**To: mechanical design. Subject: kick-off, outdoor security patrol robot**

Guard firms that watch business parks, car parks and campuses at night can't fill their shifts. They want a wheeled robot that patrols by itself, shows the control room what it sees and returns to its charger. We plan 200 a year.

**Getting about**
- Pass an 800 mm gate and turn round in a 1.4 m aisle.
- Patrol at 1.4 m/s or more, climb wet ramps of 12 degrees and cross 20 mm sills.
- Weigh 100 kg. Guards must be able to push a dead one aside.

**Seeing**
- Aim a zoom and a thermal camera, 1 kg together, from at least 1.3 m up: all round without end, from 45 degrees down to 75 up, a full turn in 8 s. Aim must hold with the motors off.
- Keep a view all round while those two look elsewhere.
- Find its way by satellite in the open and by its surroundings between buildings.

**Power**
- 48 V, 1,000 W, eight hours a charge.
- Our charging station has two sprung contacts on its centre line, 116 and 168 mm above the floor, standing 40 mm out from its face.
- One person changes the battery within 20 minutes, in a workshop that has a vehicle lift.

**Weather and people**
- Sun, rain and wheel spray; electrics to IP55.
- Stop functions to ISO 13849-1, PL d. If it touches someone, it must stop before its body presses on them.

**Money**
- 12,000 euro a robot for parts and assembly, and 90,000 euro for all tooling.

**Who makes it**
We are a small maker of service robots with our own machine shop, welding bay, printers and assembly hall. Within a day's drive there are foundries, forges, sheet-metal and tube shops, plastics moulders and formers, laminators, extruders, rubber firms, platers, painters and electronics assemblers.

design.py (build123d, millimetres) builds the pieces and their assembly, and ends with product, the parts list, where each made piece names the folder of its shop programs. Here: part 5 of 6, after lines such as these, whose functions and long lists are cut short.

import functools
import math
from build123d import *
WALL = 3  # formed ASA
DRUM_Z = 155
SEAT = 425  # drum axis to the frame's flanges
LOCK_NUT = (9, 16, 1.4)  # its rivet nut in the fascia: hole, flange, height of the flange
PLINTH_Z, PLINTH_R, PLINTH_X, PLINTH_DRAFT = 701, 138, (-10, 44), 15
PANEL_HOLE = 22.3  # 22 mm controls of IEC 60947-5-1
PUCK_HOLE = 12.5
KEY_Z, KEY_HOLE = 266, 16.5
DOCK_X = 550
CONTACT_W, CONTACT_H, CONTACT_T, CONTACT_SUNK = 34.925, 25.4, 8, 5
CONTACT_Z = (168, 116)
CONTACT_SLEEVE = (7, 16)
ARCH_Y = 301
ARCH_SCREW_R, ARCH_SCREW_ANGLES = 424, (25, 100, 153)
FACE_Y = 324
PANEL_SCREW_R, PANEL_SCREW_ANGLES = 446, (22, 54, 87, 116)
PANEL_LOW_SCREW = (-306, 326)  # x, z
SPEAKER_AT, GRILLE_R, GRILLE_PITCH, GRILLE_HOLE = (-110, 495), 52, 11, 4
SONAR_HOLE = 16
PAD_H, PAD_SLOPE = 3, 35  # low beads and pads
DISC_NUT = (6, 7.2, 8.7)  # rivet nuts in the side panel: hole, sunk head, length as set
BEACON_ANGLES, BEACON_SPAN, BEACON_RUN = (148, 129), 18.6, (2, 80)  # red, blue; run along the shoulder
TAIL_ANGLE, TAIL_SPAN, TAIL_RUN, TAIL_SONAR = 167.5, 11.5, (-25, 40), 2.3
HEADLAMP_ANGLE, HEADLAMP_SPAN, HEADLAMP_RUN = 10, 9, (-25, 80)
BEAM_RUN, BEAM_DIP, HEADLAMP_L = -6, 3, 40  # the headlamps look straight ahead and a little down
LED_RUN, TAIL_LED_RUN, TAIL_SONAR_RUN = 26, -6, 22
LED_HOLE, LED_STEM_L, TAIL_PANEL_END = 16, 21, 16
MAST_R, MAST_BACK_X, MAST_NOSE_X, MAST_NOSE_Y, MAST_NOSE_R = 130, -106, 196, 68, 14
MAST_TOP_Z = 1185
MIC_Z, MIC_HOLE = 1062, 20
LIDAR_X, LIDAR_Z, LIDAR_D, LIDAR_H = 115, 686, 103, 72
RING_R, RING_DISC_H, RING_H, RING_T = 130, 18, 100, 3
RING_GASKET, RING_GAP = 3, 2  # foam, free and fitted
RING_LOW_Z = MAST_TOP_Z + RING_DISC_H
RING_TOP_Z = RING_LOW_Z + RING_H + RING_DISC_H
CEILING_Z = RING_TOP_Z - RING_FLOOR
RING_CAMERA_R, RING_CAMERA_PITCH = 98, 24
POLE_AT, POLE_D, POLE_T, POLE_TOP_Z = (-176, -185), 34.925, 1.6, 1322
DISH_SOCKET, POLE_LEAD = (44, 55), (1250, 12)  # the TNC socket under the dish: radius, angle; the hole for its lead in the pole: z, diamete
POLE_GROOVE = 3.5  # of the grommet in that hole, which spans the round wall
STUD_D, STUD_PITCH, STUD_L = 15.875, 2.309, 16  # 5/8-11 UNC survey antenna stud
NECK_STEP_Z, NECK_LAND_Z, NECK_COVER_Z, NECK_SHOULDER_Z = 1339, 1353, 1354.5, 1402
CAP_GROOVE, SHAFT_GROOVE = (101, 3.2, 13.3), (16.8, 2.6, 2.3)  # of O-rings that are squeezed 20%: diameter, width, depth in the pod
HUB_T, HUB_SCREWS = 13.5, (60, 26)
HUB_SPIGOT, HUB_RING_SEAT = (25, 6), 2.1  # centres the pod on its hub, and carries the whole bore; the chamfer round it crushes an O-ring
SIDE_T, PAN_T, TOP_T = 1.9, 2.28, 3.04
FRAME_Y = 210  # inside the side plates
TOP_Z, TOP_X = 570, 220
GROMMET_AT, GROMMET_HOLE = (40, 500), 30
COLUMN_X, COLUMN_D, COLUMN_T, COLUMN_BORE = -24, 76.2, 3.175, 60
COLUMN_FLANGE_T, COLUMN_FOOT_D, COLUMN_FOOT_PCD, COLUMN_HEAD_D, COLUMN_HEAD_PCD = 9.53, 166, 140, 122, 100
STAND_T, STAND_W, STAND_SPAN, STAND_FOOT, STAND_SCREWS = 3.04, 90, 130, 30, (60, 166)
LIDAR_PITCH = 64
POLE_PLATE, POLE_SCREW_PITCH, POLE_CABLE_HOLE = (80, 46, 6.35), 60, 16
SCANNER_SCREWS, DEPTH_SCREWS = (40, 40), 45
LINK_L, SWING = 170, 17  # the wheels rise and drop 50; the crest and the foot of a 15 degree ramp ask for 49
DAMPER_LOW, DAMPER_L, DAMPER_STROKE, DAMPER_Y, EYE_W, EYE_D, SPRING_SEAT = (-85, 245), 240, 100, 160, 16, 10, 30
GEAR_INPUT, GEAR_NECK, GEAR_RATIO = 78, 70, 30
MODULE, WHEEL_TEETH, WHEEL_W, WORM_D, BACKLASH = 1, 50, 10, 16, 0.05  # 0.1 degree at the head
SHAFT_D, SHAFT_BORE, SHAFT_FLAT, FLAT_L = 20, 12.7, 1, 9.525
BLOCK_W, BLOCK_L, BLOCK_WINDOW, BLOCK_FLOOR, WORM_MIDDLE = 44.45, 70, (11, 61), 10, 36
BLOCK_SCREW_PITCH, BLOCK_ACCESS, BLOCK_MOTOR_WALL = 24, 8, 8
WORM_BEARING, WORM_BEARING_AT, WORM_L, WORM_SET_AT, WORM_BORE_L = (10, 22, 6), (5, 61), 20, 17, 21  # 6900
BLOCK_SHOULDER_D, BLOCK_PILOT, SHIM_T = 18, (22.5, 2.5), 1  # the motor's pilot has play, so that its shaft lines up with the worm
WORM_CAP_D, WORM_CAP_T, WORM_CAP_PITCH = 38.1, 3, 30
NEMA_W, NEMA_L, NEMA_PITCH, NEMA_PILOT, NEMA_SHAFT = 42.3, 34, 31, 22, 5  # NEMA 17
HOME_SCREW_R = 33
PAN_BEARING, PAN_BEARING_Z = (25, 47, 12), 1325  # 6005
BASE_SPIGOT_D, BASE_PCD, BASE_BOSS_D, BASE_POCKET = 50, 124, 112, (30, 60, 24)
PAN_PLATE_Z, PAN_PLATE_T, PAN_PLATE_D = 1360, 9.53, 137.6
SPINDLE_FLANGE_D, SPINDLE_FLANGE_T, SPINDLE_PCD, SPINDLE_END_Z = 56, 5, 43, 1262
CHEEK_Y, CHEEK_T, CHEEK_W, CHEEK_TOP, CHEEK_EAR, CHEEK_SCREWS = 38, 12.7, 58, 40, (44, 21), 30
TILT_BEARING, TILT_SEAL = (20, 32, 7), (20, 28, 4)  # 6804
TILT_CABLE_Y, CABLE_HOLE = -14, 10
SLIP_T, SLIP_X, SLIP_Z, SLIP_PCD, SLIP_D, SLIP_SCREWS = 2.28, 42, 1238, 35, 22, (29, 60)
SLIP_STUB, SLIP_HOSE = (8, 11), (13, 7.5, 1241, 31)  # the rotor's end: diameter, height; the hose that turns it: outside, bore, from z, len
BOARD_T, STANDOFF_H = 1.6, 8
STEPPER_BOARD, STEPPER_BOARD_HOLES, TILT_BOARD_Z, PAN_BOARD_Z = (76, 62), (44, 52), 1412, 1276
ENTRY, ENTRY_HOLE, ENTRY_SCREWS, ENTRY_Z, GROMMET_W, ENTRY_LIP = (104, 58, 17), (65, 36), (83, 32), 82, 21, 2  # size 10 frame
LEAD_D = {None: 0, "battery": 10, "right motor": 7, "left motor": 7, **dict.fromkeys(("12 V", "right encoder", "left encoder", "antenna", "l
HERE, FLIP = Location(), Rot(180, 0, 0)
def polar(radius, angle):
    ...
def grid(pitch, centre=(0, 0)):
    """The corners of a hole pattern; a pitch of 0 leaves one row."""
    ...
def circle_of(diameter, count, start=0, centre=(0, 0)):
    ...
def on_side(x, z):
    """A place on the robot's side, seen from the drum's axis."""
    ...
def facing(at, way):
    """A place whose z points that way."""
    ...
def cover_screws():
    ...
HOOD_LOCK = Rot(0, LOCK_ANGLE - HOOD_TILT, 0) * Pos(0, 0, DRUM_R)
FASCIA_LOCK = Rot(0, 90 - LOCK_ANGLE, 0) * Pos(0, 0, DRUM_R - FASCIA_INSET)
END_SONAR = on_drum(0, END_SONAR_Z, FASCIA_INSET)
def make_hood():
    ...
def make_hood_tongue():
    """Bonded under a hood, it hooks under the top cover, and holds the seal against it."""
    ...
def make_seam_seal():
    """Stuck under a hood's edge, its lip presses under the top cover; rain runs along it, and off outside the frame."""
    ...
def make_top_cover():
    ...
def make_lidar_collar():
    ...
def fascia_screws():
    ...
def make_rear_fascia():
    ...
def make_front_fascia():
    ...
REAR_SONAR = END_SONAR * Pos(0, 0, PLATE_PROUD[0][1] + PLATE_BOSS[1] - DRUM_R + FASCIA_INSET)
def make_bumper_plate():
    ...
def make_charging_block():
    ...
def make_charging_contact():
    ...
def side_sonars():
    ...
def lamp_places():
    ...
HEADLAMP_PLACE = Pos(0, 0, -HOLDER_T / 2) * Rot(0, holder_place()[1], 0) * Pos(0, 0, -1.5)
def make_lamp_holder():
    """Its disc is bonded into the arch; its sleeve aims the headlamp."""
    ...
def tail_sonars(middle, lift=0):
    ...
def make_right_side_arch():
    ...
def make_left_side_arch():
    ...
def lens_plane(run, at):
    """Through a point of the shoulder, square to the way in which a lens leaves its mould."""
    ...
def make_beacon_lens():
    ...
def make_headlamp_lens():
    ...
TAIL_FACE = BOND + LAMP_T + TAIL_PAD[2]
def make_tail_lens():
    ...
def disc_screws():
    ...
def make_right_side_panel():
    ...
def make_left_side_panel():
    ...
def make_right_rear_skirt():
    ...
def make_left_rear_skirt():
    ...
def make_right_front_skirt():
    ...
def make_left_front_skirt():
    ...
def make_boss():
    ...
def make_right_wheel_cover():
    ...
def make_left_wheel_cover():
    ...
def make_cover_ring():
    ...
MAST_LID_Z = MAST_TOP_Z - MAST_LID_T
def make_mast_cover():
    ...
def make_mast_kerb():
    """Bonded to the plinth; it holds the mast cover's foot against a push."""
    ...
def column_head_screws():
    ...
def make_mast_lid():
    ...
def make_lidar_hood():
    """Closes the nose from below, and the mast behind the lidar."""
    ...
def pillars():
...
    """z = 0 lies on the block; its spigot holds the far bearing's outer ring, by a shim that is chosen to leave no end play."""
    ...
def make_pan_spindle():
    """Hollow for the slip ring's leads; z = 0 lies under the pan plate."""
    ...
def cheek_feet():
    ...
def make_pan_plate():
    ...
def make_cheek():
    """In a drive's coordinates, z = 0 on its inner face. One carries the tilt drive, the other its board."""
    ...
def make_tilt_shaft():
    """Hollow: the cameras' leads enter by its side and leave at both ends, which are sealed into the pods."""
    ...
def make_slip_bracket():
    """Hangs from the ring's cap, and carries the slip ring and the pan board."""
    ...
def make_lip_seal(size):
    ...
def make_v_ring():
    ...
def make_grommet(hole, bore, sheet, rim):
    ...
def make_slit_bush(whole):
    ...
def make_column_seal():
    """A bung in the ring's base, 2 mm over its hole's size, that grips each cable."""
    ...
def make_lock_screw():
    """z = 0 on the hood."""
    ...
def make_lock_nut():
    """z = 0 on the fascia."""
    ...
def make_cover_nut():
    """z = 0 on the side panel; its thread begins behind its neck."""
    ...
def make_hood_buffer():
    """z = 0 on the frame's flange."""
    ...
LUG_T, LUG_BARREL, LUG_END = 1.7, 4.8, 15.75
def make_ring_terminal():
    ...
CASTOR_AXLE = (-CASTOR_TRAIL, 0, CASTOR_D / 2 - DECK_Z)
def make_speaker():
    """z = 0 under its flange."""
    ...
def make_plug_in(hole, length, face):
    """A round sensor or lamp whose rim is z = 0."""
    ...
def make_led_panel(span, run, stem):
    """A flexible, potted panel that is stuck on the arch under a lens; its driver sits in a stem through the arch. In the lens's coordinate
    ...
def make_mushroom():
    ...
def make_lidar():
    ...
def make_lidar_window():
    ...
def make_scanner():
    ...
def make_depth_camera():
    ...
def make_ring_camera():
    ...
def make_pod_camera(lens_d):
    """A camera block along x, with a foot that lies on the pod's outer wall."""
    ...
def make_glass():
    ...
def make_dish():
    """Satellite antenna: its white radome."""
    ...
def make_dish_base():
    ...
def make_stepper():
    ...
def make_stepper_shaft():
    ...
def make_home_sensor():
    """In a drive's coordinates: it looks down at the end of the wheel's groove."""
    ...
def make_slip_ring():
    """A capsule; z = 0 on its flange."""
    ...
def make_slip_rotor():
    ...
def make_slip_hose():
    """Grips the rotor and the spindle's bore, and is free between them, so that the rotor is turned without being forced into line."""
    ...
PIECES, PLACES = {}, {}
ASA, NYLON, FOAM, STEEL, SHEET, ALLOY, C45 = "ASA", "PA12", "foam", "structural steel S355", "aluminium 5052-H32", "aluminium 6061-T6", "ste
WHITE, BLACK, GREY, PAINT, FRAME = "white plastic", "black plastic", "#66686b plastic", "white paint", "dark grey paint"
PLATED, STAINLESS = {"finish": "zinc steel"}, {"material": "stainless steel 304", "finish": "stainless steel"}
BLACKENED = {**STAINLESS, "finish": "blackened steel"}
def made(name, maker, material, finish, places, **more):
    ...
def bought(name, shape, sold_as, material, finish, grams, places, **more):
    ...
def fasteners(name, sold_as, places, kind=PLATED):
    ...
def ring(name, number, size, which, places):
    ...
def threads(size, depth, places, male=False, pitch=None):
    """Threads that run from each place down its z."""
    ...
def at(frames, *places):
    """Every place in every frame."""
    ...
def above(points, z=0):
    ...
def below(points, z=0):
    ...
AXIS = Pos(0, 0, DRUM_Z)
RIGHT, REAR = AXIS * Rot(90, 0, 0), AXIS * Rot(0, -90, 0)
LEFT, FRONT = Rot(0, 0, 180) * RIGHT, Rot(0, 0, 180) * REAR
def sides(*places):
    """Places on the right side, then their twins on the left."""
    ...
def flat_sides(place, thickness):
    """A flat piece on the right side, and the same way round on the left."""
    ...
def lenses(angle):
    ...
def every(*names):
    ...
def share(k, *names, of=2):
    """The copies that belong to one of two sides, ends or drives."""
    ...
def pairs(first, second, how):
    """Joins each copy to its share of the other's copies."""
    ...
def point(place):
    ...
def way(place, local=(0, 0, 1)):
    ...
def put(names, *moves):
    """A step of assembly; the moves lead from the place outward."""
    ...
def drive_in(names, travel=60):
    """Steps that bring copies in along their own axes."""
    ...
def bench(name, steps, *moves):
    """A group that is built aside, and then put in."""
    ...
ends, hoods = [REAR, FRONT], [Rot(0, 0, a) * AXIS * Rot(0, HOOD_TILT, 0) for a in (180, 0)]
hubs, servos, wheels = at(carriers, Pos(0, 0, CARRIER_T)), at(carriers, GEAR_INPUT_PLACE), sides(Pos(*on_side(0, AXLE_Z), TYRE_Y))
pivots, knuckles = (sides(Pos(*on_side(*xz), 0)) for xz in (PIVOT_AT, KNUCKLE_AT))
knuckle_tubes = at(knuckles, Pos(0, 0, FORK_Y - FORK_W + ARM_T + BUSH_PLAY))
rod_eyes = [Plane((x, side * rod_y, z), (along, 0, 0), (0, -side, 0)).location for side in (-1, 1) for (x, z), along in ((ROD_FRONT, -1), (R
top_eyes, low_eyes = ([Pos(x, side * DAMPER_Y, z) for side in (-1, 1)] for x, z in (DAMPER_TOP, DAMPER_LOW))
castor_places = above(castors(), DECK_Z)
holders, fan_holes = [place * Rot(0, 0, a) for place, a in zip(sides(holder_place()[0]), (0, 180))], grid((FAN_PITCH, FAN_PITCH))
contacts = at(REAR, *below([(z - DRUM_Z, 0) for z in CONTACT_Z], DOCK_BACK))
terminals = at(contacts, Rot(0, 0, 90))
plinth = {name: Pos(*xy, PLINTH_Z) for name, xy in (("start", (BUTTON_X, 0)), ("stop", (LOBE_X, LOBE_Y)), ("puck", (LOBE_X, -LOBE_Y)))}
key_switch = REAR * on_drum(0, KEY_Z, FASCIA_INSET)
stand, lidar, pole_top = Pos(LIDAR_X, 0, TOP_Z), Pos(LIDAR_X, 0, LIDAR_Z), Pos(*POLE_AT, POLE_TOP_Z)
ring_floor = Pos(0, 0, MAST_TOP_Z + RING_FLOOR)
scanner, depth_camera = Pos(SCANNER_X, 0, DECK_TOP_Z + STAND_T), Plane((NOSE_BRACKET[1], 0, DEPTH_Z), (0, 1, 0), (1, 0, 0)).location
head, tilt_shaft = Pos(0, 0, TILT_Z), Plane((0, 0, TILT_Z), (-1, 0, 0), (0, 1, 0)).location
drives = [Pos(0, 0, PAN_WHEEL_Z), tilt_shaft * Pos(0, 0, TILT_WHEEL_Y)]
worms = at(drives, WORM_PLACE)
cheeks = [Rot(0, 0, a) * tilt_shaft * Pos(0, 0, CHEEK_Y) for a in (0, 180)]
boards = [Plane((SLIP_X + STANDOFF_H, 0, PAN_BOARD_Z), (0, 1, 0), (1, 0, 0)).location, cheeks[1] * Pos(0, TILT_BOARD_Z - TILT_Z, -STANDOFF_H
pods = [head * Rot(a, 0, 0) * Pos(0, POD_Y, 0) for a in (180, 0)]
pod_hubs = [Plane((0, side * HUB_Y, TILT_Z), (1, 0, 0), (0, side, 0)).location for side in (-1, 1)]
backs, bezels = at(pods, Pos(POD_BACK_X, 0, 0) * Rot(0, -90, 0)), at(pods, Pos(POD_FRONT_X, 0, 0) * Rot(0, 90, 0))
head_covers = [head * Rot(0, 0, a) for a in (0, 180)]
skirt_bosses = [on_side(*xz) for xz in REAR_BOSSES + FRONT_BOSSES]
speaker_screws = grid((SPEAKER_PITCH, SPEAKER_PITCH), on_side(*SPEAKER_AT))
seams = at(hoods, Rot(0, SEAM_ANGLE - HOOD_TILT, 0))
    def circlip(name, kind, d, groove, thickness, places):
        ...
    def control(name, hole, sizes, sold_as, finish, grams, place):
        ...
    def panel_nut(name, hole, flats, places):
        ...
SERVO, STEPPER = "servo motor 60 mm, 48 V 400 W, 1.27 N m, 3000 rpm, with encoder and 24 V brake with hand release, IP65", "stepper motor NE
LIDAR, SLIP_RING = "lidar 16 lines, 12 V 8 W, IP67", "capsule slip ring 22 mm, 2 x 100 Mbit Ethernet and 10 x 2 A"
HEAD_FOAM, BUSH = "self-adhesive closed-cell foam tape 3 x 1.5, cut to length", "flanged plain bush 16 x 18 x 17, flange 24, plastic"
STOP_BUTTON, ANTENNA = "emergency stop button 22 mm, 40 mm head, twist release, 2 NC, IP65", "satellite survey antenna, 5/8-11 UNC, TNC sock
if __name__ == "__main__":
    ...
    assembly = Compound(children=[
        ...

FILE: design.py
        *bought("Side grommet", make_grommet(GROMMET_HOLE, GROMMET_HOLE - 4, SIDE_T, 2), "open grommet for a 30 mm hole", "rubber", "black rubber", 3, sides(Pos(*on_side(*GROMMET_AT), FRAME_Y))),  # Side grommet
        *made("Sensor bracket", make_sensor_bracket, SHEET, "aluminium", HERE),  # Sensor bracket
        *fasteners("Bracket screw", "ISO4762 M6x10", above(nose_screws(), DECK_TOP_Z + STAND_T)),  # Bracket screw
        *bought("Flat lidar", make_scanner(), "flat lidar 270 degrees, with two safe field outputs for 2.5 m, 12 V 4 W, IP65", "pc", BLACK, 250, scanner, threads=threads(4, 8, below(grid(SCANNER_SCREWS)))),  # Flat lidar
        *fasteners("Flat lidar screw", "ISO10642 M4x10", at(scanner, *below(grid(SCANNER_SCREWS), -STAND_T))),  # Flat lidar screw
        *bought("Depth camera", make_depth_camera(), "depth camera 90 x 25 x 25, USB 5 V, IP65", "aluminium", "dark grey paint", 72, depth_camera, threads=threads(3, 6, below(grid((DEPTH_SCREWS, 0))))),  # Depth camera
        *fasteners("Depth camera screw", "ISO4762 M3x8", at(depth_camera, *below(grid((DEPTH_SCREWS, 0)), -STAND_T))),  # Depth camera screw

        *made("Column foot", make_column_foot, SHEET, "aluminium", Pos(COLUMN_X, 0, TOP_Z)),  # Column foot
        *made("Column", make_column, ALLOY, "aluminium", Pos(COLUMN_X, 0, TOP_Z + COLUMN_FLANGE_T)),  # Column
        *made("Column head", make_column_head, SHEET, "aluminium", Pos(COLUMN_X, 0, MAST_LID_Z - COLUMN_FLANGE_T)),  # Column head
        *fasteners("Column screw", "ISO4762 M8x25", above(column_foot_screws(), TOP_Z + COLUMN_FLANGE_T)),  # Column screw
        *fasteners("Column nut", "ISO10511 M8", below(column_foot_screws(), TOP_Z - TOP_T)),  # Column nut
        *made("Lidar stand", make_lidar_stand, SHEET, "aluminium", stand),  # Lidar stand
        *fasteners("Stand screw", "ISO4762 M5x10", above(stand_screws(), TOP_Z + STAND_T)),  # Stand screw
        *bought("Lidar", make_lidar(), LIDAR, "aluminium", "light grey paint", 760, lidar, threads=threads(6, 10, below(grid((0, LIDAR_PITCH))))),  # Lidar
        *bought("Lidar window", make_lidar_window(), LIDAR, "pc", "#101418 plastic", 70, lidar * Pos(0, 0, 19)),  # Lidar window
        *fasteners("Lidar screw", "ISO4762 M6x10", at(lidar, *below(grid((0, LIDAR_PITCH)), -STAND_T))),  # Lidar screw
        *bought("Pole grommet", make_grommet(POLE_CABLE_HOLE, POLE_CABLE_HOLE - 4, TOP_T + POLE_PLATE[2], 1), "open grommet for a 16 mm hole, 9.5 mm panel", "rubber", "black rubber", 2, Pos(*POLE_AT, TOP_Z - TOP_T)),  # Pole grommet
        *made("Pole plate", make_pole_plate, SHEET, "black paint", Pos(*POLE_AT, TOP_Z)),  # Pole plate
        *made("Pole", make_pole, ALLOY, "black paint", Pos(*POLE_AT, POLE_LOW_Z)),  # Pole
        *bought("Pole bush", make_slit_bush(make_grommet(POLE_LEAD[1], LEAD_D["antenna"], POLE_GROOVE, 1.5)), "slit rubber grommet for a 12 mm hole and a 6 mm cable", "rubber EPDM", "black rubber", 1,
                Pos(*POLE_AT, POLE_LOW_Z) * POLE_SIDE * Pos(0, 0, -POLE_GROOVE)),  # Pole bush
        *fasteners("Pole screw", "ISO4762 M6x16", above(pole_screws(), POLE_LOW_Z)),  # Pole screw
        *made("Pole plug", make_pole_plug, ALLOY, "aluminium", pole_top, threads=threads(STUD_D, STUD_L - 4, [(0, 0, STUD_L)], True, STUD_PITCH)),  # Pole plug
        *made("Pole foot", make_pole_foot, NYLON, "grey paint", AXIS),  # Pole foot
        *bought("Antenna base", make_dish_base(), ANTENNA, "aluminium", "dark grey paint", 260, pole_top, threads=threads(STUD_D, STUD_L + 2, [FLIP], pitch=STUD_PITCH)),  # Antenna base
        *bought("Antenna dome", make_dish(), ANTENNA, "ASA", WHITE, 140, pole_top),  # Antenna dome

        *made("Rear fascia", make_rear_fascia, ASA, BLACK, REAR),  # Rear fascia
        *made("Front fascia", make_front_fascia, ASA, BLACK, FRONT),  # Front fascia
        *fasteners("Fascia screw", "ISO7380 M5x8", at(ends, *above(fascia_screws(), SEAT + WALL))),  # Fascia screw
        *made("Bumper plate", make_bumper_plate, ASA, WHITE, REAR),  # Bumper plate

        *made("Charging block", make_charging_block, NYLON, BLACK, REAR),  # Charging block
        *made("Charging contact", make_charging_contact, "brass C360", "nickel", at(REAR, *[Pos(z - DRUM_Z, 0, DOCK_X - CONTACT_SUNK) for z in CONTACT_Z])),  # Charging contact
        *bought("Contact sleeve", tube(CONTACT_SLEEVE[0], 0.9, CONTACT_SLEEVE[1]), "brass spacer 7 x 5.2 x 16", "brass", "brass", 2.3, at(contacts, FLIP)),  # Contact sleeve
        *bought("Ring terminal", make_ring_terminal(), "bare ring terminal 4 mm2, M5", "copper, tinned", "tin", 1.5, terminals),  # Ring terminal
        *fasteners("Contact screw", "ISO4762 M5x25", at(contacts, Pos(0, 0, LUG_T))),  # Contact screw
        *control("Key switch", KEY_HOLE, (19, 4, 30), "key switch 16 mm, 48 V 3 A, IP65", "chrome", 30, key_switch),  # Key switch
        *panel_nut("Key switch nut", KEY_HOLE, 19, key_switch * Pos(0, 0, -WALL - 0.1) * FLIP),  # Key switch nut
        *made("Hood", make_hood, ASA, WHITE, hoods),  # Hood
        *made("Hood tongue", make_hood_tongue, NYLON, WHITE, seams),  # Hood tongue
        *bought("Seam seal", make_seam_seal(), "self-adhesive rubber lip seal 36 x 2, cut to length", "rubber EPDM", "black rubber", 36, seams),  # Seam seal
        *bought("Hood buffer", make_hood_buffer(), "adjustable rubber buffer 16 mm on a steel M5 stud", "rubber", "black rubber", 14,
                sides(*[flange_place(a) * Pos(xy) for a in FLANGE_ANGLES[1::2] for xy in flange_span(a)[1]]), threads=threads(5, 10, [HERE], True)),  # Hood buffer
        *bought("Hood lock", make_lock_screw(), "key screw M6 x 16, flat head 25, stainless", "stainless steel 304", "stainless steel", 11, at(hoods, HOOD_LOCK), threads=threads(6, 16, [HERE], True)),  # Hood lock
        *bought("Lock nut", make_lock_nut(), "rivet nut M6, flange 16", "steel", "zinc steel", 4.5, at(ends, FASCIA_LOCK), threads=threads(6, 10 + LOCK_NUT[2], [(0, 0, LOCK_NUT[2])])),  # Lock nut
        *made("Top cover", make_top_cover, ASA, WHITE, AXIS),  # Top cover
        *made("Lidar collar", make_lidar_collar, FOAM, "black rubber", Pos(LIDAR_X, 0, PLINTH_Z - WALL) * FLIP),  # Lidar collar
        *fasteners("Top cover screw", "ISO7380 M5x8", at(AXIS, *above(cover_screws(), SEAT + WALL))),  # Top cover screw
        *control("Start button", PANEL_HOLE, (30, 8, 40), "push button 22 mm, 1 NO, lit 24 V, IP65", "#2fae7c plastic", 45, plinth["start"]),  # Start button
        *control("Stop button", PANEL_HOLE, (30, 10, 48), STOP_BUTTON, "yellow plastic", 50, plinth["stop"]),  # Stop button
        *bought("Stop button head", make_mushroom(), STOP_BUTTON, "pa66", "red plastic", 14, plinth["stop"] * Pos(0, 0, 10)),  # Stop button head
        *panel_nut("Button nut", PANEL_HOLE, 27, at([plinth["start"], plinth["stop"]], Pos(0, 0, -WALL) * FLIP)),  # Button nut
        *control("Puck antenna", PUCK_HOLE, (30, 14, 14), "5G puck antenna, M12 stud, IP67", BLACK, 25, plinth["puck"]),  # Puck antenna
        *panel_nut("Puck nut", PUCK_HOLE, 17, plinth["puck"] * Pos(0, 0, -WALL) * FLIP),  # Puck nut

        *made("Right side arch", make_right_side_arch, ASA, WHITE, RIGHT),  # Right side arch
        *made("Left side arch", make_left_side_arch, ASA, WHITE, LEFT),  # Left side arch
        *fasteners("Arch screw", "ISO7380 M5x8", sides(*above([polar(ARCH_SCREW_R, a) for a in ARCH_SCREW_ANGLES], ARCH_Y))),  # Arch screw
        *made("Red beacon lens", make_beacon_lens, "PC", "#d8242c plastic", lenses(BEACON_ANGLES[0])),  # Red beacon lens
        *made("Blue beacon lens", make_beacon_lens, "PC", "#27357e plastic", lenses(BEACON_ANGLES[1])),  # Blue beacon lens
        *made("Tail lens", make_tail_lens, "PC", "#d8242c plastic", lenses(TAIL_ANGLE)),  # Tail lens
        *made("Headlamp lens", make_headlamp_lens, "PC", "clear", lenses(HEADLAMP_ANGLE)),  # Headlamp lens
        *bought("Beacon lamp", make_led_panel(BEACON_SPAN, BEACON_RUN, LED_RUN), "flexible self-adhesive LED panel 140 x 65, 24 V 3 W, potted, IP67", "polyurethane", WHITE, 18,
                [lenses(angle)[k] for k in (0, 1) for angle in BEACON_ANGLES]),  # Beacon lamp
        *bought("Tail lamp", make_led_panel(TAIL_SPAN, (TAIL_RUN[0], TAIL_PANEL_END), TAIL_LED_RUN), "flexible self-adhesive LED panel 90 x 28, 24 V 2 W, potted, IP67", "polyurethane", WHITE, 9, lenses(TAIL_ANGLE)),  # Tail lamp
        *made("Lamp holder", make_lamp_holder, NYLON, BLACK, holders),  # Lamp holder
        *bought("Headlamp", make_plug_in(LED_HOLE, HEADLAMP_L, 0.5), "LED spot lamp 16 mm, 24 V 2 W, 30 degrees, IP67", "aluminium", "clear", 18, at(holders, HEADLAMP_PLACE)),  # Headlamp
        *bought("Sonar", make_plug_in(SONAR_HOLE, 18, 0.5), "ultrasonic sensor 16 mm, 40 kHz, 24 V, RS-485, IP67", "aluminium", "black paint", 12,
                sides(*tail_sonars(TAIL_ANGLE, TAIL_FACE), *above(side_sonars(), FACE_Y + PAD_H)) + [REAR * REAR_SONAR, FRONT * END_SONAR]),  # Sonar
        *bought("Loudspeaker", make_speaker(), "weatherproof loudspeaker 78 mm, 4 ohm, 10 W", "steel", "black paint", 178, sides(Pos(*on_side(*SPEAKER_AT), ARCH_Y))),  # Loudspeaker
        *fasteners("Speaker screw", "ISO7380 M4x12", sides(*above(speaker_screws, ARCH_Y + 2))),  # Speaker screw
        *fasteners("Speaker nut", "ISO10511 M4", sides(*below(speaker_screws, ARCH_Y - WALL))),  # Speaker nut
        *made("Right rear skirt", make_right_rear_skirt, ASA, BLACK, RIGHT),  # Right rear skirt
        *made("Left rear skirt", make_left_rear_skirt, ASA, BLACK, LEFT),  # Left rear skirt
        *made("Right front skirt", make_right_front_skirt, ASA, BLACK, RIGHT),  # Right front skirt
        *made("Left front skirt", make_left_front_skirt, ASA, BLACK, LEFT),  # Left front skirt
        *made("Boss", make_boss, "ABS", BLACK, sides(*above(skirt_bosses + [on_side(*PANEL_LOW_SCREW)], ARCH_Y))),  # Boss
        *fasteners("Skirt screw", "TAPPING 4.2x16", sides(*below(skirt_bosses, ARCH_Y - WALL))),  # Skirt screw
        *made("Right side panel", make_right_side_panel, ASA, BLACK, RIGHT),  # Right side panel
        *made("Left side panel", make_left_side_panel, ASA, BLACK, LEFT),  # Left side panel
        *fasteners("Panel screw", "ISO7380 M5x12", sides(*above([polar(PANEL_SCREW_R, a) for a in PANEL_SCREW_ANGLES], ARCH_Y + WALL)), BLACKENED),  # Panel screw
        *fasteners("Panel low screw", "TAPPING 4.2x16", sides(Pos(*on_side(*PANEL_LOW_SCREW), FACE_Y)), BLACKENED),  # Panel low screw
        *made("Cover ring", make_cover_ring, ASA, GREY, flat_sides(Pos(0, 0, FACE_Y), WALL)),  # Cover ring
        *made("Right wheel cover", make_right_wheel_cover, ASA, GREY, RIGHT),  # Right wheel cover
        *made("Left wheel cover", make_left_wheel_cover, ASA, GREY, LEFT),  # Left wheel cover
        *fasteners("Wheel cover screw", "ISO7380 M4x12", sides(*above(disc_screws(), FACE_Y + WALL)), BLACKENED),  # Wheel cover screw
        *bought("Wheel cover nut", make_cover_nut(), "countersunk blind rivet nut M4 for 3 mm sheet, steel", "zinc steel", "zinc steel", 1.1, sides(*above(disc_screws(), FACE_Y)),
                threads=threads(4, 4.5, [(0, 0, 4.5 - DISC_NUT[2])])),  # Wheel cover nut

        *made("Mast kerb", make_mast_kerb, ASA, WHITE, Pos(0, 0, PLINTH_Z)),  # Mast kerb
        *made("Mast cover", make_mast_cover, SHEET, PAINT, HERE),  # Mast cover
        *made("Mast lid", make_mast_lid, SHEET, PAINT, Pos(0, 0, MAST_LID_Z)),  # Mast lid
        *made("Lidar hood", make_lidar_hood, ASA, WHITE, HERE),  # Lidar hood
        *bought("Microphone", make_plug_in(MIC_HOLE, 12, 1.5), "weatherproof microphone 20 mm, 5 V", "aluminium", "black paint", 10, facing((MAST_BACK_X, 0, MIC_Z), (-1, 0, 0))),  # Microphone
        *made("Ring base", make_ring_base, ALLOY, PAINT, Pos(0, 0, MAST_TOP_Z)),  # Ring base
        *fasteners("Ring base screw", "ISO4762 M6x20", at(ring_floor, *above(column_head_screws()))),  # Ring base screw
        *made("Pillar", make_pillar, ALLOY, "black paint", at(ring_floor, *above(pillars()))),  # Pillar
        *fasteners("Pillar screw", "ISO10642 M6x16", below(pillars(), MAST_TOP_Z) + above(pillars(), RING_TOP_Z), STAINLESS),  # Pillar screw
        *bought("Ring camera", make_ring_camera(), "network camera 120 degrees, 12 V 2 W, on its post", "aluminium", "black paint", 85, at(ring_floor, *ring_cameras()),
                threads=threads(4, 8, below(grid((0, RING_CAMERA_PITCH))))),  # Ring camera
        *fasteners("Ring camera screw", "ISO10642 M4x12", below(ring_camera_screws(), MAST_TOP_Z), STAINLESS),  # Ring camera screw
        *made("Ring window", make_ring_window, "acrylic", "#0c0c10 plastic", Pos(0, 0, RING_LOW_Z + RING_GAP)),  # Ring window
        *made("Ring gasket", make_ring_gasket, FOAM, "black rubber", [Pos(0, 0, RING_LOW_Z), Pos(0, 0, RING_LOW_Z + RING_H) * FLIP]),  # Ring gasket
        *bought("Column seal", make_column_seal(), "slit multi-cable sealing bung for a 50 mm hole", "rubber EPDM", "black rubber", 18, ring_floor),  # Column seal
        *made("Ring cap", make_ring_cap, ALLOY, PAINT, Pos(0, 0, RING_TOP_Z) * FLIP),  # Ring cap

        *made("Head base", make_head_base, ALLOY, PAINT, Pos(0, 0, RING_TOP_Z)),  # Head base
        *fasteners("Head base screw", "ISO4762 M6x16", below(circle_of(BASE_PCD, 4), CEILING_Z)),  # Head base screw
        *ring("Pan inner ring", 6005, PAN_BEARING, 0, [Pos(0, 0, PAN_BEARING_Z + k * PAN_BEARING[2]) for k in (0, 1)]),  # Pan inner ring
        *ring("Pan outer ring", 6005, PAN_BEARING, 1, [Pos(0, 0, PAN_BEARING_Z + k * PAN_BEARING[2]) for k in (0, 1)]),  # Pan outer ring
        *circlip("Pan circlip", "bore", 47, 49.5, 1.75, Pos(0, 0, PAN_BEARING_Z + 2 * PAN_BEARING[2])),  # Pan circlip
        *circlip("Spindle circlip", "shaft", 25, 23.9, 1.2, Pos(0, 0, PAN_BEARING_Z) * FLIP),  # Spindle circlip
        *bought("Pan seal", make_v_ring(), "V-ring seal 112, nbr", "rubber", "black rubber", 12, Pos(0, 0, NECK_LAND_Z)),  # Pan seal
        *made("Pan spindle", make_pan_spindle, C45, "blackened steel", Pos(0, 0, PAN_PLATE_Z)),  # Pan spindle
        *made("Pan plate", make_pan_plate, ALLOY, "aluminium", Pos(0, 0, PAN_PLATE_Z)),  # Pan plate
        *fasteners("Spindle screw", "ISO4762 M4x14", above(circle_of(SPINDLE_PCD, 4, 45), PAN_PLATE_Z + PAN_PLATE_T)),  # Spindle screw
        *made("Worm block", make_worm_block, ALLOY, "aluminium", drives),  # Worm block
        *fasteners("Block screw", "ISO7380 M4x16", above(block_screws(), RING_TOP_Z)),  # Block screw
        *fasteners("Tilt block screw", "ISO7380 M4x20", at(cheeks[0], *above(block_screws(), CHEEK_T))),  # Tilt block screw
        *bought("Stepper", make_stepper(), STEPPER, "steel", "black paint", 216, worms, threads=threads(3, 4.5, grid((NEMA_PITCH, NEMA_PITCH)))),  # Stepper
        *bought("Stepper shaft", make_stepper_shaft(), STEPPER, "steel", "steel", 4, worms),  # Stepper shaft
        *fasteners("Stepper screw", "ISO4762 M3x12", at(worms, *above(grid((NEMA_PITCH, NEMA_PITCH)), BLOCK_MOTOR_WALL))),  # Stepper screw
        *bought("Shim", tube(WORM_BEARING[1] - 0.1, 2.45, SHIM_T), "shim ring 17 x 22 x 1, steel", "steel", "steel", 1.2, at(worms, Pos(0, 0, WORM_BEARING_AT[1] + WORM_BEARING[2]))),  # Shim
        *ring("Worm inner ring", 6900, WORM_BEARING, 0, at(worms, *[Pos(0, 0, z) for z in WORM_BEARING_AT])),  # Worm inner ring
        *ring("Worm outer ring", 6900, WORM_BEARING, 1, at(worms, *[Pos(0, 0, z) for z in WORM_BEARING_AT])),  # Worm outer ring
        *made("Worm", make_worm, C45, "steel", worms),  # Worm
        *fasteners("Worm set screw", "ISO4026 M3x4", at(worms, facing((0, NEMA_SHAFT / 2 - 0.5 + 4, WORM_SET_AT), (0, 1, 0)))),  # Worm set screw
        *made("Worm cap", make_worm_cap, ALLOY, "aluminium", at(worms, Pos(0, 0, BLOCK_L))),  # Worm cap
        *fasteners("Worm cap screw", "ISO4762 M3x10", at(worms, *above(circle_of(WORM_CAP_PITCH, 2), BLOCK_L + WORM_CAP_T))),  # Worm cap screw
        *made("Worm wheel", make_worm_wheel, "phosphor bronze", "bronze", drives),  # Worm wheel
        *fasteners("Wheel set screw", "ISO4026 M5x6", drives[0] * facing((SHAFT_D / 2 - SHAFT_FLAT + 6, 0, WHEEL_SET_AT), (1, 0, 0))),  # Wheel set screw
        *fasteners("Tilt stop screw", "ISO4762 M5x16", drives[1] * facing((SHAFT_D / 2 - SHAFT_FLAT + 16, 0, WHEEL_SET_AT), (1, 0, 0))),  # Tilt stop screw
        *bought("Home sensor", make_home_sensor(), "reflective photo sensor 5 V", "pbt", BLACK, 3, drives),  # Home sensor
        *fasteners("Home sensor screw", "ISO4762 M3x8", at(drives, *below([(0, HOME_SCREW_R)], BLOCK_W / 2 - 3))),  # Home sensor screw
        *made("Slip ring bracket", make_slip_bracket, SHEET, "aluminium", HERE),  # Slip ring bracket
        *fasteners("Slip bracket screw", "ISO4762 M4x8", below(slip_screws(), CEILING_Z - SLIP_T)),  # Slip bracket screw
        *bought("Slip ring", make_slip_ring(), SLIP_RING, "pbt", BLACK, 30, Pos(0, 0, SLIP_Z)),  # Slip ring
        *bought("Slip ring rotor", make_slip_rotor(), SLIP_RING, "pbt", BLACK, 10, Pos(0, 0, SLIP_Z)),  # Slip ring rotor
        *fasteners("Slip ring screw", "ISO4762 M3x8", below(circle_of(SLIP_PCD, 3), SLIP_Z - 2.4)),  # Slip ring screw
        *fasteners("Bracket nut", "CLINCH M3", above(circle_of(SLIP_PCD, 3), SLIP_Z + SLIP_T) + at(boards[0], *below(grid(STEPPER_BOARD_HOLES), -STANDOFF_H - SLIP_T))),  # Bracket nut
        *bought("Rotor hose", make_slip_hose(), "rubber hose 7.5 x 13, cut to length", "rubber EPDM", "black rubber", 3, Pos(0, 0, SLIP_HOSE[2])),  # Rotor hose

        *made("Cheek", make_cheek, ALLOY, "aluminium", cheeks),  # Cheek
        *fasteners("Cheek screw", "ISO10642 M5x20", below(cheek_feet(), PAN_PLATE_Z)),  # Cheek screw
        *ring("Tilt inner ring", 6804, TILT_BEARING, 0, cheeks),  # Tilt inner ring
        *ring("Tilt outer ring", 6804, TILT_BEARING, 1, cheeks),  # Tilt outer ring
        *bought("Tilt seal", make_lip_seal(TILT_SEAL), "radial lip seal 20 x 28 x 4, nbr", "rubber", "black rubber", 2.5, at(cheeks, Pos(0, 0, CHEEK_T) * FLIP)),  # Tilt seal
        *circlip("Tilt circlip", "shaft", 20, 19, 1.2, at(cheeks, FLIP)),  # Tilt circlip
        *made("Tilt shaft", make_tilt_shaft, "stainless steel 303", "stainless steel", tilt_shaft),  # Tilt shaft
        *bought("Cable bush", make_slit_bush(tube(CABLE_HOLE, 0.8, 5)), "slit rubber sleeve grommet for a 10 mm hole", "rubber", "black rubber", 0.2, tilt_shaft * facing((SHAFT_D / 2 - 4.5, 0, TILT_CABLE_Y), (1, 0, 0))),  # Cable bush
        *made("Head cover", make_head_cover, ASA, WHITE, head_covers),  # Head cover
        *fasteners("Head cover screw", "ISO10642 M3x12", at(head_covers, *head_screws()), STAINLESS),  # Head cover screw
        *bought("Crown tape", head_tape(-1), HEAD_FOAM, FOAM, "light grey rubber", 0.3, head),  # Crown tape
        *bought("Neck tape", head_tape(0), HEAD_FOAM, FOAM, "light grey rubber", 0.1, head_covers),  # Neck tape
        *made("Head collar", make_head_collar, FOAM, "black rubber", at(cheeks, Pos(0, 0, CHEEK_T))),  # Head collar
        *fasteners("Shaft O-ring", "ORING 16x2", at(pod_hubs, Pos(0, 0, HUB_T + SHAFT_GROOVE[2])), {}),  # Shaft O-ring
        *made("Pod hub", make_pod_hub, ALLOY, PAINT, pod_hubs),  # Pod hub
        *fasteners("Hub O-ring", "ORING 25x1.5", at(pod_hubs, Pos(0, 0, HUB_T + HUB_RING_SEAT / 3)), {}),  # Hub O-ring
        *fasteners("Hub set screw", "ISO4026 M5x10", at(pod_hubs, facing((SHAFT_FLAT - SHAFT_D / 2 - 10, 0, HUB_T / 2), (-1, 0, 0))), STAINLESS),  # Hub set screw
        *made("Pod tube", make_pod_tube, "aluminium 6063-T6", PAINT, pods),  # Pod tube
        *fasteners("Pod screw", "ISO4762 M4x14", at(pod_hubs, *below(grid(HUB_SCREWS), 4.5)), STAINLESS),  # Pod screw
        *bought("Zoom camera", make_pod_camera(46), "zoom camera block 30x, 12 V 5 W", "aluminium", "black paint", 380, pods[0], threads=threads(4, 11, at(pod_camera_screws(), Pos(0, 0, -3)))),  # Zoom camera
        *bought("Thermal camera", make_pod_camera(40), "thermal camera block, 12 V 3 W", "aluminium", "black paint", 300, pods[1], threads=threads(4, 11, at(pod_camera_screws(), Pos(0, 0, -3)))),  # Thermal camera
        *fasteners("Pod camera screw", "ISO10642 M4x12", at(pods, *pod_camera_screws()), STAINLESS),  # Pod camera screw
        *made("Pod back", make_pod_back, ALLOY, PAINT, backs),  # Pod back
        *made("Pod bezel", make_pod_bezel, ALLOY, PAINT, bezels),  # Pod bezel
        *fasteners("Cap O-ring", "ORING 100x2.5", at([backs[0], bezels[0], backs[1], bezels[1]], Pos(0, 0, -CAP_GROOVE[2])), {}),  # Cap O-ring
        *bought("Camera glass", make_glass(), "optical window 76 x 3", "glass", "clear", 34, bezels[0] * Pos(0, 0, 2)),  # Camera glass
        *bought("Thermal window", make_glass(), "infrared window 76 x 3", "chalcogenide glass", "clear", 60, bezels[1] * Pos(0, 0, 2)),  # Thermal window
        *fasteners("Pod cap screw", "ISO10642 M3x10", at(pods, *pod_cap_screws()), STAINLESS),  # Pod cap screw
    ])

    HANDS, DRIVES = ("Right", "Left"), ("pan", "tilt")
    X, Y, Z = Vector(1, 0, 0), Vector(0, 1, 0), Vector(0, 0, 1)
    bodies, joints, loops, couples, springs, stops, motors = {"frame": []}, [], [], [], [], [], []
    # Lamps, sonars and the microphone are set in silicone, and push out for changing. Screws in metal take threadlocker; those through a box's floor or a pod's wall, and the faces under
    # the ring's base and the head's base, take sealant. Neither is listed as a join
    side_plates, hub_carriers = every("Right side plate", "Left side plate"), every("Right hub carrier", "Left hub carrier")
    joins = (pairs(side_plates, "Floor pan", "weld") + pairs(side_plates, "Top plate", "weld") + pairs("Top rib", "Top plate", "weld") + [[rib, plate, "weld"] for rib in every("Top rib") for plate in side_plates]
             + [join for name in ("Hoop", "Box rail", "Frame boss", "Damper strut", "Pivot lug") for join in pairs(name, side_plates, "weld")] + pairs(every("Frame boss")[1::2], every("Box rail")[1::2], "weld")
             + pairs("Side post", side_plates, "weld") + pairs("Side post", ["Top rib-1"], "weld") + pairs(every("Side post", "Deck rib"), "Floor pan", "weld") + pairs("Axle plug", "Axle", "press")
             + pairs("Damper strut", "Frame boss", "weld") + pairs("Damper strut", "Top plate", "weld") + pairs("Box end", every("Power box", "Computer box"), "weld")
             + pairs("Flange nut", side_plates, "press") + pairs(every("Floor nut", "Well nut"), "Floor pan", "press") + pairs("Stand nut", "Top plate", "press") + pairs("Wall nut", every("Power box", "Computer box"), "press")
             + pairs("Hoop nut", "Hoop", "press") + pairs("Rail nut", "Box rail", "press") + pairs("Pole nut", "Top plate", "press") + pairs("Box nut", "Power box", "press")
             + pairs("Lid post", every("Power box", "Computer box"), "press") + pairs("Bracket nut", "Slip ring bracket", "press") + pairs("Column seal", "Ring base", "press")
             + pairs("Lid gasket", "Box lid", "glue") + pairs("Ring gasket", every("Ring base", "Ring cap"), "glue") + pairs("Head collar", "Cheek", "glue")
             + pairs("Crown tape", ["Head cover-1"], "glue") + pairs("Neck tape", "Head cover", "glue") + pairs("Mast kerb", "Top cover", "glue")
             + pairs("Swing arm", "Pivot tube", "weld") + pairs("Pivot plug", "Pivot tube", "weld") + pairs("Knuckle tube", hub_carriers, "weld") + pairs("Arm boss", hub_carriers, "weld") + pairs(every("Column foot", "Column head"), "Column", "weld")
             + pairs("Pole", "Pole plate", "weld") + pairs("Mast lid", "Mast cover", "weld") + pairs("Bar stay", every("Rear bar", "Front bar"), "weld")
             + pairs("Stay nut", side_plates, "press") + pairs("Wheel cover nut", every("Right side panel", "Left side panel"), "crimp")
             + pairs("Pivot bush", "Pivot lug", "press") + pairs("Centre bush", "Pivot tube", "press") + pairs("Knuckle bush", "Knuckle tube", "press") + pairs("Hub inner ring", "Axle", "press") + pairs("Hub seal", "Hub housing", "press")
             + pairs("Pan inner ring", "Pan spindle", "press") + pairs("Worm inner ring", "Worm", "press") + pairs("Tilt outer ring", "Cheek", "press") + pairs("Tilt seal", "Cheek", "press")
             + pairs("Pan seal", "Head base", "press") + pairs("Cable bush", "Tilt shaft", "press") + pairs("Rotor hose", "Slip ring rotor", "press") + pairs("Rotor hose", "Pan spindle", "press")
             + pairs("Hood tongue", "Hood", "glue") + pairs("Seam seal", "Hood", "glue") + pairs("Lock nut", every("Rear fascia", "Front fascia"), "crimp") + pairs("Headlamp", "Lamp holder", "glue") + pairs("Worm outer ring", "Worm block", "glue")
             + pairs("Pole plug", "Pole", "glue") + pairs("Pole foot", "Top cover", "glue") + pairs("Lidar hood", "Mast cover", "glue") + pairs("Microphone", "Mast cover", "glue")
             + pairs(every("Bumper plate", "Charging block"), "Rear fascia", "glue") + pairs(every("Sonar")[8:], every("Bumper plate", "Front fascia"), "glue") + pairs("Lidar collar", "Top cover", "glue")
             + pairs(every("Camera glass", "Thermal window"), "Pod bezel", "glue") + pairs(every("Right wheel cover", "Left wheel cover"), "Cover ring", "glue"))

    def hinge(name, on, place, axis, **more):
        joints.append({"name": name, "type": "hinge", "on": on, "moves": name, "at": point(place), "axis": list(axis), **more})

    def swing_steps(k):
        """One side's swing; both are the same weldment. The jig clocks the tube by its claws, and the bush is pressed in after coating."""
        own, out = functools.partial(share, k), Y * (2 * k - 1)
        return put(own("Pivot tube")) + [step for name in own("Swing arm")[::-1] + own("Pivot plug") for step in put(name, out * 120)] + put(own("Centre bush"), out * -80)

    def drive_steps(k):
        """One side's hub carrier, rod, hub, damper and wheel."""
        hand, out = HANDS[k].lower(), Y * (2 * k - 1)
        own = functools.partial(share, k)
        gearbox = put(own("Gearbox case", "Gearbox output", "Gearbox input")) + put(own("Servo case", "Servo rotor", "Brake lever"), Z * 60) + drive_in(own("Servo screw"), 180)
        carrier = (put(hub_carriers[k]) + put(own("Knuckle tube"), out * -100) + put(own("Arm boss"), out * -30) + drive_in(own("Knuckle bush"), 30)
                   + bench(f"{hand} gear motor", gearbox, out * -60) + drive_in(own("Gearbox screw")))
        rod = put(own("Rod stud")) + drive_in(own("Rod nut"), -30) + [step for n, along in ((0, 30), (1, -30)) for step in put([own("Rod end")[n], own("Rod ball")[n]], X * along)]
        # The axle stands on its flange in the sealed housing; each bearing slips into the housing, and is pressed on the axle by its inner ring
        hub = (put(own("Hub housing")) + put(own("Hub seal"), out * 20) + put(own("Axle"), out * 90) + put([own(name)[1] for name in ("Hub inner ring", "Hub outer ring")], out * -70)
               + put(own("Inner spacer", "Bearing spacer"), out * -60) + put([own(name)[0] for name in ("Hub inner ring", "Hub outer ring")], out * -50) + put(own("Hub circlip", "Axle circlip"), out * -30))
        return (bench(f"{hand} carrier", carrier, Z * 62, out * -50, X * -700) + drive_in(own("Knuckle screw"), 200) + put(own("Knuckle washer"), out * -30) + put(own("Knuckle nut"), out * -30)
                + bench(f"{hand} rod", rod, Z * 150, out * -100, X * -700) + put(own("Rod screw")[0], out * -60, X * 500) + put(own("Rod screw")[1], out * -60, X * -500)
                + bench(f"{hand} hub", hub, out * 120) + drive_in(own("Housing screw"), 120) + put(own("Axle plug"), out * 30)
                + put(own("Damper body", "Damper rod", "Damper spring", "Damper buffer"), out * -60, X * -500) + drive_in(own("Damper screw"))
                + put(own("Rim", "Tyre"), out * 120) + drive_in(own("Wheel bolt")))

    def side_steps(k):
        """One side's arch with its lamps and skirts, and its panel, and the wheel cover, which comes off again from outside."""
        hand, out = HANDS[k], Y * (2 * k - 1)
        own, arch, panel = functools.partial(share, k), f"{hand} side arch-1", f"{hand} side panel-1"
        bosses, sonars, glasses = own("Boss"), every("Sonar")[4 * k:4 * k + 4], own("Red beacon lens", "Blue beacon lens", "Tail lens", "Headlamp lens")
        skirts = {f"{hand} rear skirt-1": bosses[:3], f"{hand} front skirt-1": bosses[3:5]}
        joins.extend(pairs(own("Beacon lamp", "Tail lamp", "Lamp holder") + glasses + bosses[5:], [arch], "glue") + pairs(sonars[:2], own("Tail lens"), "glue") + pairs(sonars[2:], [panel], "glue")
                     + [join for skirt_name, its in skirts.items() for join in pairs(its, [skirt_name], "glue")])
        headlamp = bench(f"{hand.lower()} headlamp", put(own("Lamp holder")) + drive_in(own("Headlamp"), -60), way(holders[k], (0, 0, -30)))
        lamps = [step for lamp, place in zip(own("Beacon lamp", "Tail lamp"), sides(*lamp_places())[3 * k:]) for step in put(lamp, way(place, (0, 0, 40)))]
        lit = [step for glass, run in zip(glasses, (BEACON_RUN, BEACON_RUN, TAIL_RUN, HEADLAMP_RUN)) for step in put(glass, way(PLACES[glass], lens_plane(run, 0).z_dir * 40))]
        arch_steps = (put(arch) + lamps + headlamp + lit + drive_in(sonars[:2], 40) + put(bosses[5], out * 30)
                      + put(own("Loudspeaker"), out * 60) + drive_in(own("Speaker screw", "Speaker nut"), 30)
                      + [step for name, its in skirts.items() for step in bench(name[:-2].lower(), put(name) + put(its, out * -40), out * 40)] + drive_in(own("Skirt screw"), 30))
        cover = bench(f"{hand.lower()} wheel cover", put(own("Cover ring")) + put(f"{hand} wheel cover-1", out * 40), out * 40)
        panel_steps = put(panel) + drive_in(sonars[2:] + own("Wheel cover nut"), 40)
        return (bench(f"{hand.lower()} arch", arch_steps, out * 150) + drive_in(own("Arch screw"))
                + bench(f"{hand.lower()} panel", panel_steps, out * 60) + drive_in(own("Panel screw", "Panel low screw")) + cover + drive_in(own("Wheel cover screw"), 40))

    def worm_steps(k):
        """A worm drive, without its wheel. The motor goes on last, and centres on the worm before its screws are tightened."""
        own, along = functools.partial(share, k), Vector(way(worms[k]))
        near, far = zip(own("Worm inner ring"), own("Worm outer ring"))
        worm = put(own("Worm")) + put(list(near), along * -20) + put(list(far), along * 20)
        return (put(own("Worm block")) + bench(f"{DRIVES[k]} worm", worm, along * 90) + put(own("Shim"), along * 20) + put(own("Worm cap"), along * 20) + drive_in(own("Worm cap screw"), 20)
                + put(own("Stepper", "Stepper shaft"), along * -40) + drive_in(own("Stepper screw"), 90) + drive_in(own("Worm set screw"), 40))

    def under_board(k, name):
        """The control board has six standoffs and screws, each stepper board four."""
        return every(name)[(0, 6, 10)[k]:(6, 10, 14)[k]]

    def board_steps(k):
        names = every("Control board", "Stepper board")
        return drive_in(under_board(k, "Standoff"), 30) + drive_in([names[k]], 30) + drive_in(under_board(k, "Board screw"), 30)

    def pod_steps(k):
        """The pod goes on the shaft open, so that its camera is plugged in before the caps close it."""
        own, out = functools.partial(share, k), Y * (2 * k - 1)
        camera, glass = every("Zoom camera", "Thermal camera")[k], every("Camera glass", "Thermal window")[k]
        back_seal, front_seal = own("Cap O-ring")
        hub = bench(f"pod hub {k + 1}", put(own("Pod hub")) + put(own("Hub O-ring"), out * 20), out * -30)
        pod = put(own("Pod tube")) + put(camera, X * 200) + drive_in(own("Pod camera screw"), 30) + hub + drive_in(own("Pod screw"), 30)
        return (put(own("Shaft O-ring"), out * 20) + bench(f"pod {k + 1}", pod, out * 60) + drive_in(own("Hub set screw"), 80) + bench(f"back {k + 1}", put(own("Pod back")) + put(back_seal, X * 20), X * -30)
                + bench(f"bezel {k + 1}", put(own("Pod bezel")) + put(glass, X * -30) + put(front_seal, X * -20), X * 30) + drive_in(own("Pod cap screw"), 30))

    def nutted(name, plate, nuts, *moves):
        """A plate whose clinch nuts are pressed in beforehand."""
        return bench(name, put(plate) + drive_in(nuts, 10), *moves)

    def box_steps(k, name, units, screws):
        """A box of the electrics, without its lid."""
        out = X * (2 * k - 1)
        own, inserts = functools.partial(share, k), every(*[f"Grommet {d}" for d in ("blank", 4, 6, 7, 10)])
        ends = [step for end in own("Box end") for step in put(end, Y * math.copysign(30, PLACES[end].position.Y))]
        steps = put(f"{name} box-1") + drive_in(own("Lid post"), -10) + drive_in(own("Wall nut") + (every("Box nut") if name == "Power" else []), 10) + ends
        steps += (drive_in(own("Breather"), 30) + drive_in(own("Breather nut"), 130) + drive_in(own("Fan"), 40) + drive_in(own("Air filter"), 30) + drive_in(own("Fan screw", "Filter screw"))
                  + put(every(*units), Z * 130) + drive_in(every(screws), 30))
        for frame in own("Cable entry"):
            held = [copy for copy in inserts if (PLACES[copy].position - PLACES[frame].position).length < 2 * GROMMET_W]
            steps += bench(frame.lower(), put(frame) + [step for copy in held for step in drive_in([copy], -20)], way(PLACES[frame], (0, 0, 30)))
        return steps + drive_in(own("Entry screw"), 40)

    # Each spring presses with 190 N, 80 at full drop and 300 at full rise, and the dampers end the travel both ways. So the tyres carry 600 N of 1120, driven or braked, and the castors the rest.
    # Going ahead the front castors touch 340 before the axle, and the rear ones stay down up to 405 N of braking (380 facing down 15 degrees); the drivers brake with 340 N at most, their rated torque.
    # Should the holding brakes lock the wheels, the tyres slide first up to a friction of 0.67. Beyond it the nose dips a degree or two and no further: the springs unload the tyres, and the limit rises.
    # On 15 degrees the weight pulls with 290 N, which asks for a friction of 0.49; paving gives 0.6 when wet, and the rated torque then leaves 50 N to climb or stop with. At 0.45 it keeps that reserve on 11 degrees.
    for k, hand in enumerate(("right", "left")):
        own = functools.partial(share, k)
        swing, carrier, link, wheel, rotor, damper, rod = (f"{hand} {name}" for name in ("swing", "carrier", "rod", "wheel", "rotor", "damper", "damper rod"))
        bodies[swing] = own("Pivot tube", "Pivot plug", "Swing arm", "Centre bush", "Pivot screw", "Knuckle screw", "Knuckle washer", "Knuckle nut")
        bodies[carrier] = [hub_carriers[k]] + own("Knuckle tube", "Knuckle bush", "Arm boss", "Gearbox case", "Gearbox screw", "Servo case", "Brake lever", "Servo screw", "Hub housing", "Housing screw",
                                                  "Hub outer ring", "Bearing spacer", "Hub circlip", "Hub seal") + [own(name)[1] for name in ("Damper screw", "Rod screw", "Rod ball")]
        bodies[link] = own("Rod stud", "Rod end", "Rod nut")
        bodies[wheel] = own("Gearbox output", "Axle", "Axle plug", "Hub inner ring", "Inner spacer", "Axle circlip", "Rim", "Tyre", "Wheel bolt")
        bodies[rotor], bodies[damper], bodies[rod] = own("Servo rotor", "Gearbox input"), own("Damper body", "Damper spring"), own("Damper rod", "Damper buffer")
        hinge(swing, "frame", pivots[k] * Pos(0, 0, FRAME_Y), Y, range=[-SWING, SWING])
        hinge(carrier, swing, knuckle_tubes[k] * Pos(0, 0, KNUCKLE_TUBE_L / 2), Y, range=[-SWING, SWING])
        hinge(link, "frame", rod_eyes[2 * k], Y, range=[-SWING, SWING])
        hinge(wheel, carrier, hubs[k], Y)
        hinge(rotor, carrier, servos[k], Z)
        hinge(damper, "frame", top_eyes[k], Y, range=[-3, 3])
        joints.append({"name": rod, "type": "slide", "on": damper, "moves": rod, "at": point(low_eyes[k] * Pos(0, 0, DAMPER_L / 2)), "axis": list(Z), "range": [-DAMPER_STROKE / 2, DAMPER_STROKE / 2]})
        loops += [{"between": [link, carrier], "at": point(rod_eyes[2 * k + 1]), "axis": list(Y)}, {"between": [rod, carrier], "at": point(low_eyes[k]), "axis": list(Y)}]
        springs.append({"copy": own("Damper spring")[0], "from": [damper, point(top_eyes[k] * Pos(0, 0, -SPRING_SEAT))], "to": [rod, point(low_eyes[k] * Pos(0, 0, SPRING_SEAT))]})
        stops += [{"joint": swing, "at": end, "between": own(name, "Damper body")} for end, name in ((-SWING, "Damper rod"), (SWING, "Damper buffer"))]
        couples.append({"follows": rotor, "drive": wheel, "ratio": GEAR_RATIO * (2 * k - 1), "between": own("Gearbox input", "Gearbox output"), "unit": True})
        motors.append({"joint": wheel, "by": own("Servo case", "Servo rotor"), "rated": 34, "peak": 80, "speed": 600, "brake": True})
    bodies["right swing"] += every("Centre pin")  # it is free in both bushes, and turns with either
    for k, place in enumerate(castor_places, 1):
        bodies[f"castor {k}"], bodies[f"castor wheel {k}"] = [f"Castor fork-{k}"], [f"Castor wheel-{k}"]
        hinge(f"castor {k}", "frame", place, Z)
        hinge(f"castor wheel {k}", f"castor {k}", place * Pos(CASTOR_AXLE), Y)
    bodies["pan"] = (every("Pan spindle", "Pan plate", "Spindle screw", "Pan inner ring", "Spindle circlip", "Slip ring rotor", "Rotor hose", "Cheek", "Cheek screw", "Tilt outer ring", "Tilt seal",
                           "Tilt block screw", "Head cover", "Head cover screw", "Crown tape", "Neck tape", "Head collar", "Wheel set screw") + share(0, "Worm wheel") + under_board(2, "Standoff") + under_board(2, "Board screw")
                     + share(1, "Worm block", "Stepper", "Stepper screw", "Shim", "Worm outer ring", "Worm cap", "Worm cap screw", "Home sensor", "Home sensor screw", "Stepper board"))
    bodies["tilt"] = every("Tilt shaft", "Cable bush", "Tilt inner ring", "Tilt circlip", "Pod hub", "Hub set screw", "Pod tube", "Pod screw", "Zoom camera", "Thermal camera", "Pod camera screw", "Pod back", "Pod bezel",
                           "Cap O-ring", "Shaft O-ring", "Hub O-ring", "Camera glass", "Thermal window", "Pod cap screw", "Tilt stop screw") + share(1, "Worm wheel")
    hinge("pan", "frame", Pos(0, 0, PAN_BEARING_Z), Z)
    hinge("tilt", "pan", head, Y, range=[-90, 90])  # a little further on, the head of the wheel's screw meets the worm block, before the leads are strained
    for k, (name, on, speed) in enumerate((("pan", "frame", 60), ("tilt", "pan", 40))):
        bodies[f"{name} worm"] = share(k, "Worm", "Stepper shaft", "Worm inner ring", "Worm set screw")
        hinge(f"{name} worm", on, worms[k], way(worms[k]))
        couples.append({"follows": f"{name} worm", "drive": name, "ratio": WHEEL_TEETH, "between": share(k, "Worm", "Worm wheel")})
        motors.append({"joint": name, "by": share(k, "Stepper", "Stepper shaft"), "rated": 2.6, "peak": 5, "speed": speed})

    frame = put("Floor pan-1") + drive_in(every("Floor nut", "Well nut"), 10) + put(every("Deck rib"), Z * -60)
    for k, hand in enumerate(HANDS):
        out = Y * (2 * k - 1)
        frame += (nutted(f"{hand.lower()} side", f"{hand} side plate-1", share(k, "Flange nut", "Stay nut"), out * 60) + nutted(f"{hand.lower()} hoop", share(k, "Hoop"), share(k, "Hoop nut"), out * 40)
                  + [step for n in (2 * k, 2 * k + 1) for step in nutted(f"rail {n + 1}", share(n, "Box rail", of=4), share(n, "Rail nut", of=4), out * -60)]
                  + put(share(k, "Frame boss"), out * -60) + put(share(k, "Damper strut", "Side post"), out * -60) + put(share(k, "Pivot lug"), out * 30))
    frame += put(every("Top rib"), Z * 80) + nutted("top", "Top plate-1", every("Pole nut", "Stand nut"), Z * 60) + drive_in(every("Pivot bush"), 30)
    swings = swing_steps(0) + put("Centre pin-1", Y * 80) + bench("left swing", swing_steps(1), Y * 80)
    toe_steps = [step for k in (0, 1) for step in bench(f"toe {k + 1}", put(share(k, "Toe bracket")) + drive_in(share(k, "Toe edge"), 30) + drive_in(share(k, "Toe edge screw"), 30), X * -60)]
    running_gear = (toe_steps + drive_in(every("Toe bracket screw"), 30) + [step for k in range(4) for step in put(share(k, "Castor plate", "Castor fork", "Castor wheel", of=4), Z * -220)]
                    + [step for k in (0, 1) for step in put(share(k, "Castor bolt"), Z * 40, X * 300 * (2 * k - 1))] + drive_in(every("Castor nut"), 220)
                    + bench("swings", swings, X * 500) + drive_in(every("Pivot washer"), 30) + drive_in(every("Pivot screw"), 120) + drive_steps(0) + drive_steps(1))
    for k, (end, screws) in enumerate((("Rear", every("Edge screw")[:4]), ("Front", every("Edge screw")[4:]))):
        out = X * (2 * k - 1)
        guard = put(f"{end} bar-1") + put(share(k, "Bar stay"), Z * 40) + put(f"{end} touch edge-1", out * 80) + drive_in(screws, 20)
        running_gear += bench(f"{end.lower()} guard", guard, out * 250) + drive_in(share(k, "Stay screw"), 30)
    power_box = box_steps(0, "Power", ("Servo driver", "Converter 24 V", "Converter 12 V", "Fuse box", "Brake chopper", "Safety controller", "Contactor", "Precharge relay", "Precharge resistor", "Tilt sensor"),
                          "Power unit screw") + board_steps(0)
    computer_box = box_steps(1, "Computer", ("Computer", "Router", "Network switch", "Inertial unit"), "Computer unit screw")
    box_lids = [step for k in (0, 1) for step in bench(f"lid {k + 1}", put(share(k, "Box lid")) + put(share(k, "Lid gasket"), Z * -30), Z * 5, X * 400 * (2 * k - 1))]
    nose = put("Sensor bracket-1") + drive_in(every("Flat lidar", "Depth camera")) + drive_in(every("Flat lidar screw", "Depth camera screw"), 30)
    electrics = (drive_in(every("Rubber mount"), 30) + bench("power box", power_box, Z * 5, X * -400) + bench("computer box", computer_box, Z * 5, X * 400)
                 + [step for screw in every("Box screw") for step in put(screw, Z * 124, Y * math.copysign(90, -PLACES[screw].position.Y))] + box_lids + drive_in(every("Lid screw"), 30)
                 + drive_in(every("Side grommet"), 120) + bench("nose", nose, Z * 5, X * 200) + drive_in(every("Bracket screw"), 30))
    masts = (bench("column", put("Column-1") + put("Column foot-1", Z * -30) + put("Column head-1", Z * 30), Z * 60) + drive_in(every("Column screw"), 40) + put(every("Column nut"), Z * -70, X * 600)
             + bench("lidar", put("Lidar stand-1") + put(every("Lidar", "Lidar window"), Z * 40) + drive_in(every("Lidar screw"), 140), Z * 60) + drive_in(every("Stand screw"))
             + bench("pole", put("Pole plate-1") + put("Pole-1", Z * 30) + put("Pole plug-1", Z * 40) + drive_in(every("Pole bush"), 20), Z * 60) + drive_in(every("Pole screw")) + put("Pole grommet-1", Z * -18, Y * 100))
    covers = []
    for k, end in enumerate(("Rear", "Front")):
        out = X * (2 * k - 1)
        steps = put(f"{end} fascia-1") + drive_in(share(k, "Lock nut"), 30)
        if end == "Rear":
            steps += (put("Bumper plate-1", out * 40) + drive_in(every("Charging block", "Key switch"), 50) + drive_in(every("Charging contact", "Key switch nut"), 40) + put(every("Contact sleeve"), X * 40)
                      + drive_in(every("Ring terminal"), 40) + drive_in(every("Contact screw"), 40))
        steps += drive_in([every("Sonar")[8 + k]], 40)
        covers += bench(f"{end.lower()} fascia", steps, out * 160) + drive_in(share(k, "Fascia screw"), 140)
    top = put("Top cover-1") + put("Mast kerb-1", Z * 30) + put("Lidar collar-1", Z * -30) + put(every("Start button", "Puck antenna"), Z * 60) + put(every("Stop button", "Stop button head"), Z * 70) + drive_in(every("Button nut", "Puck nut"))
    hatches = []
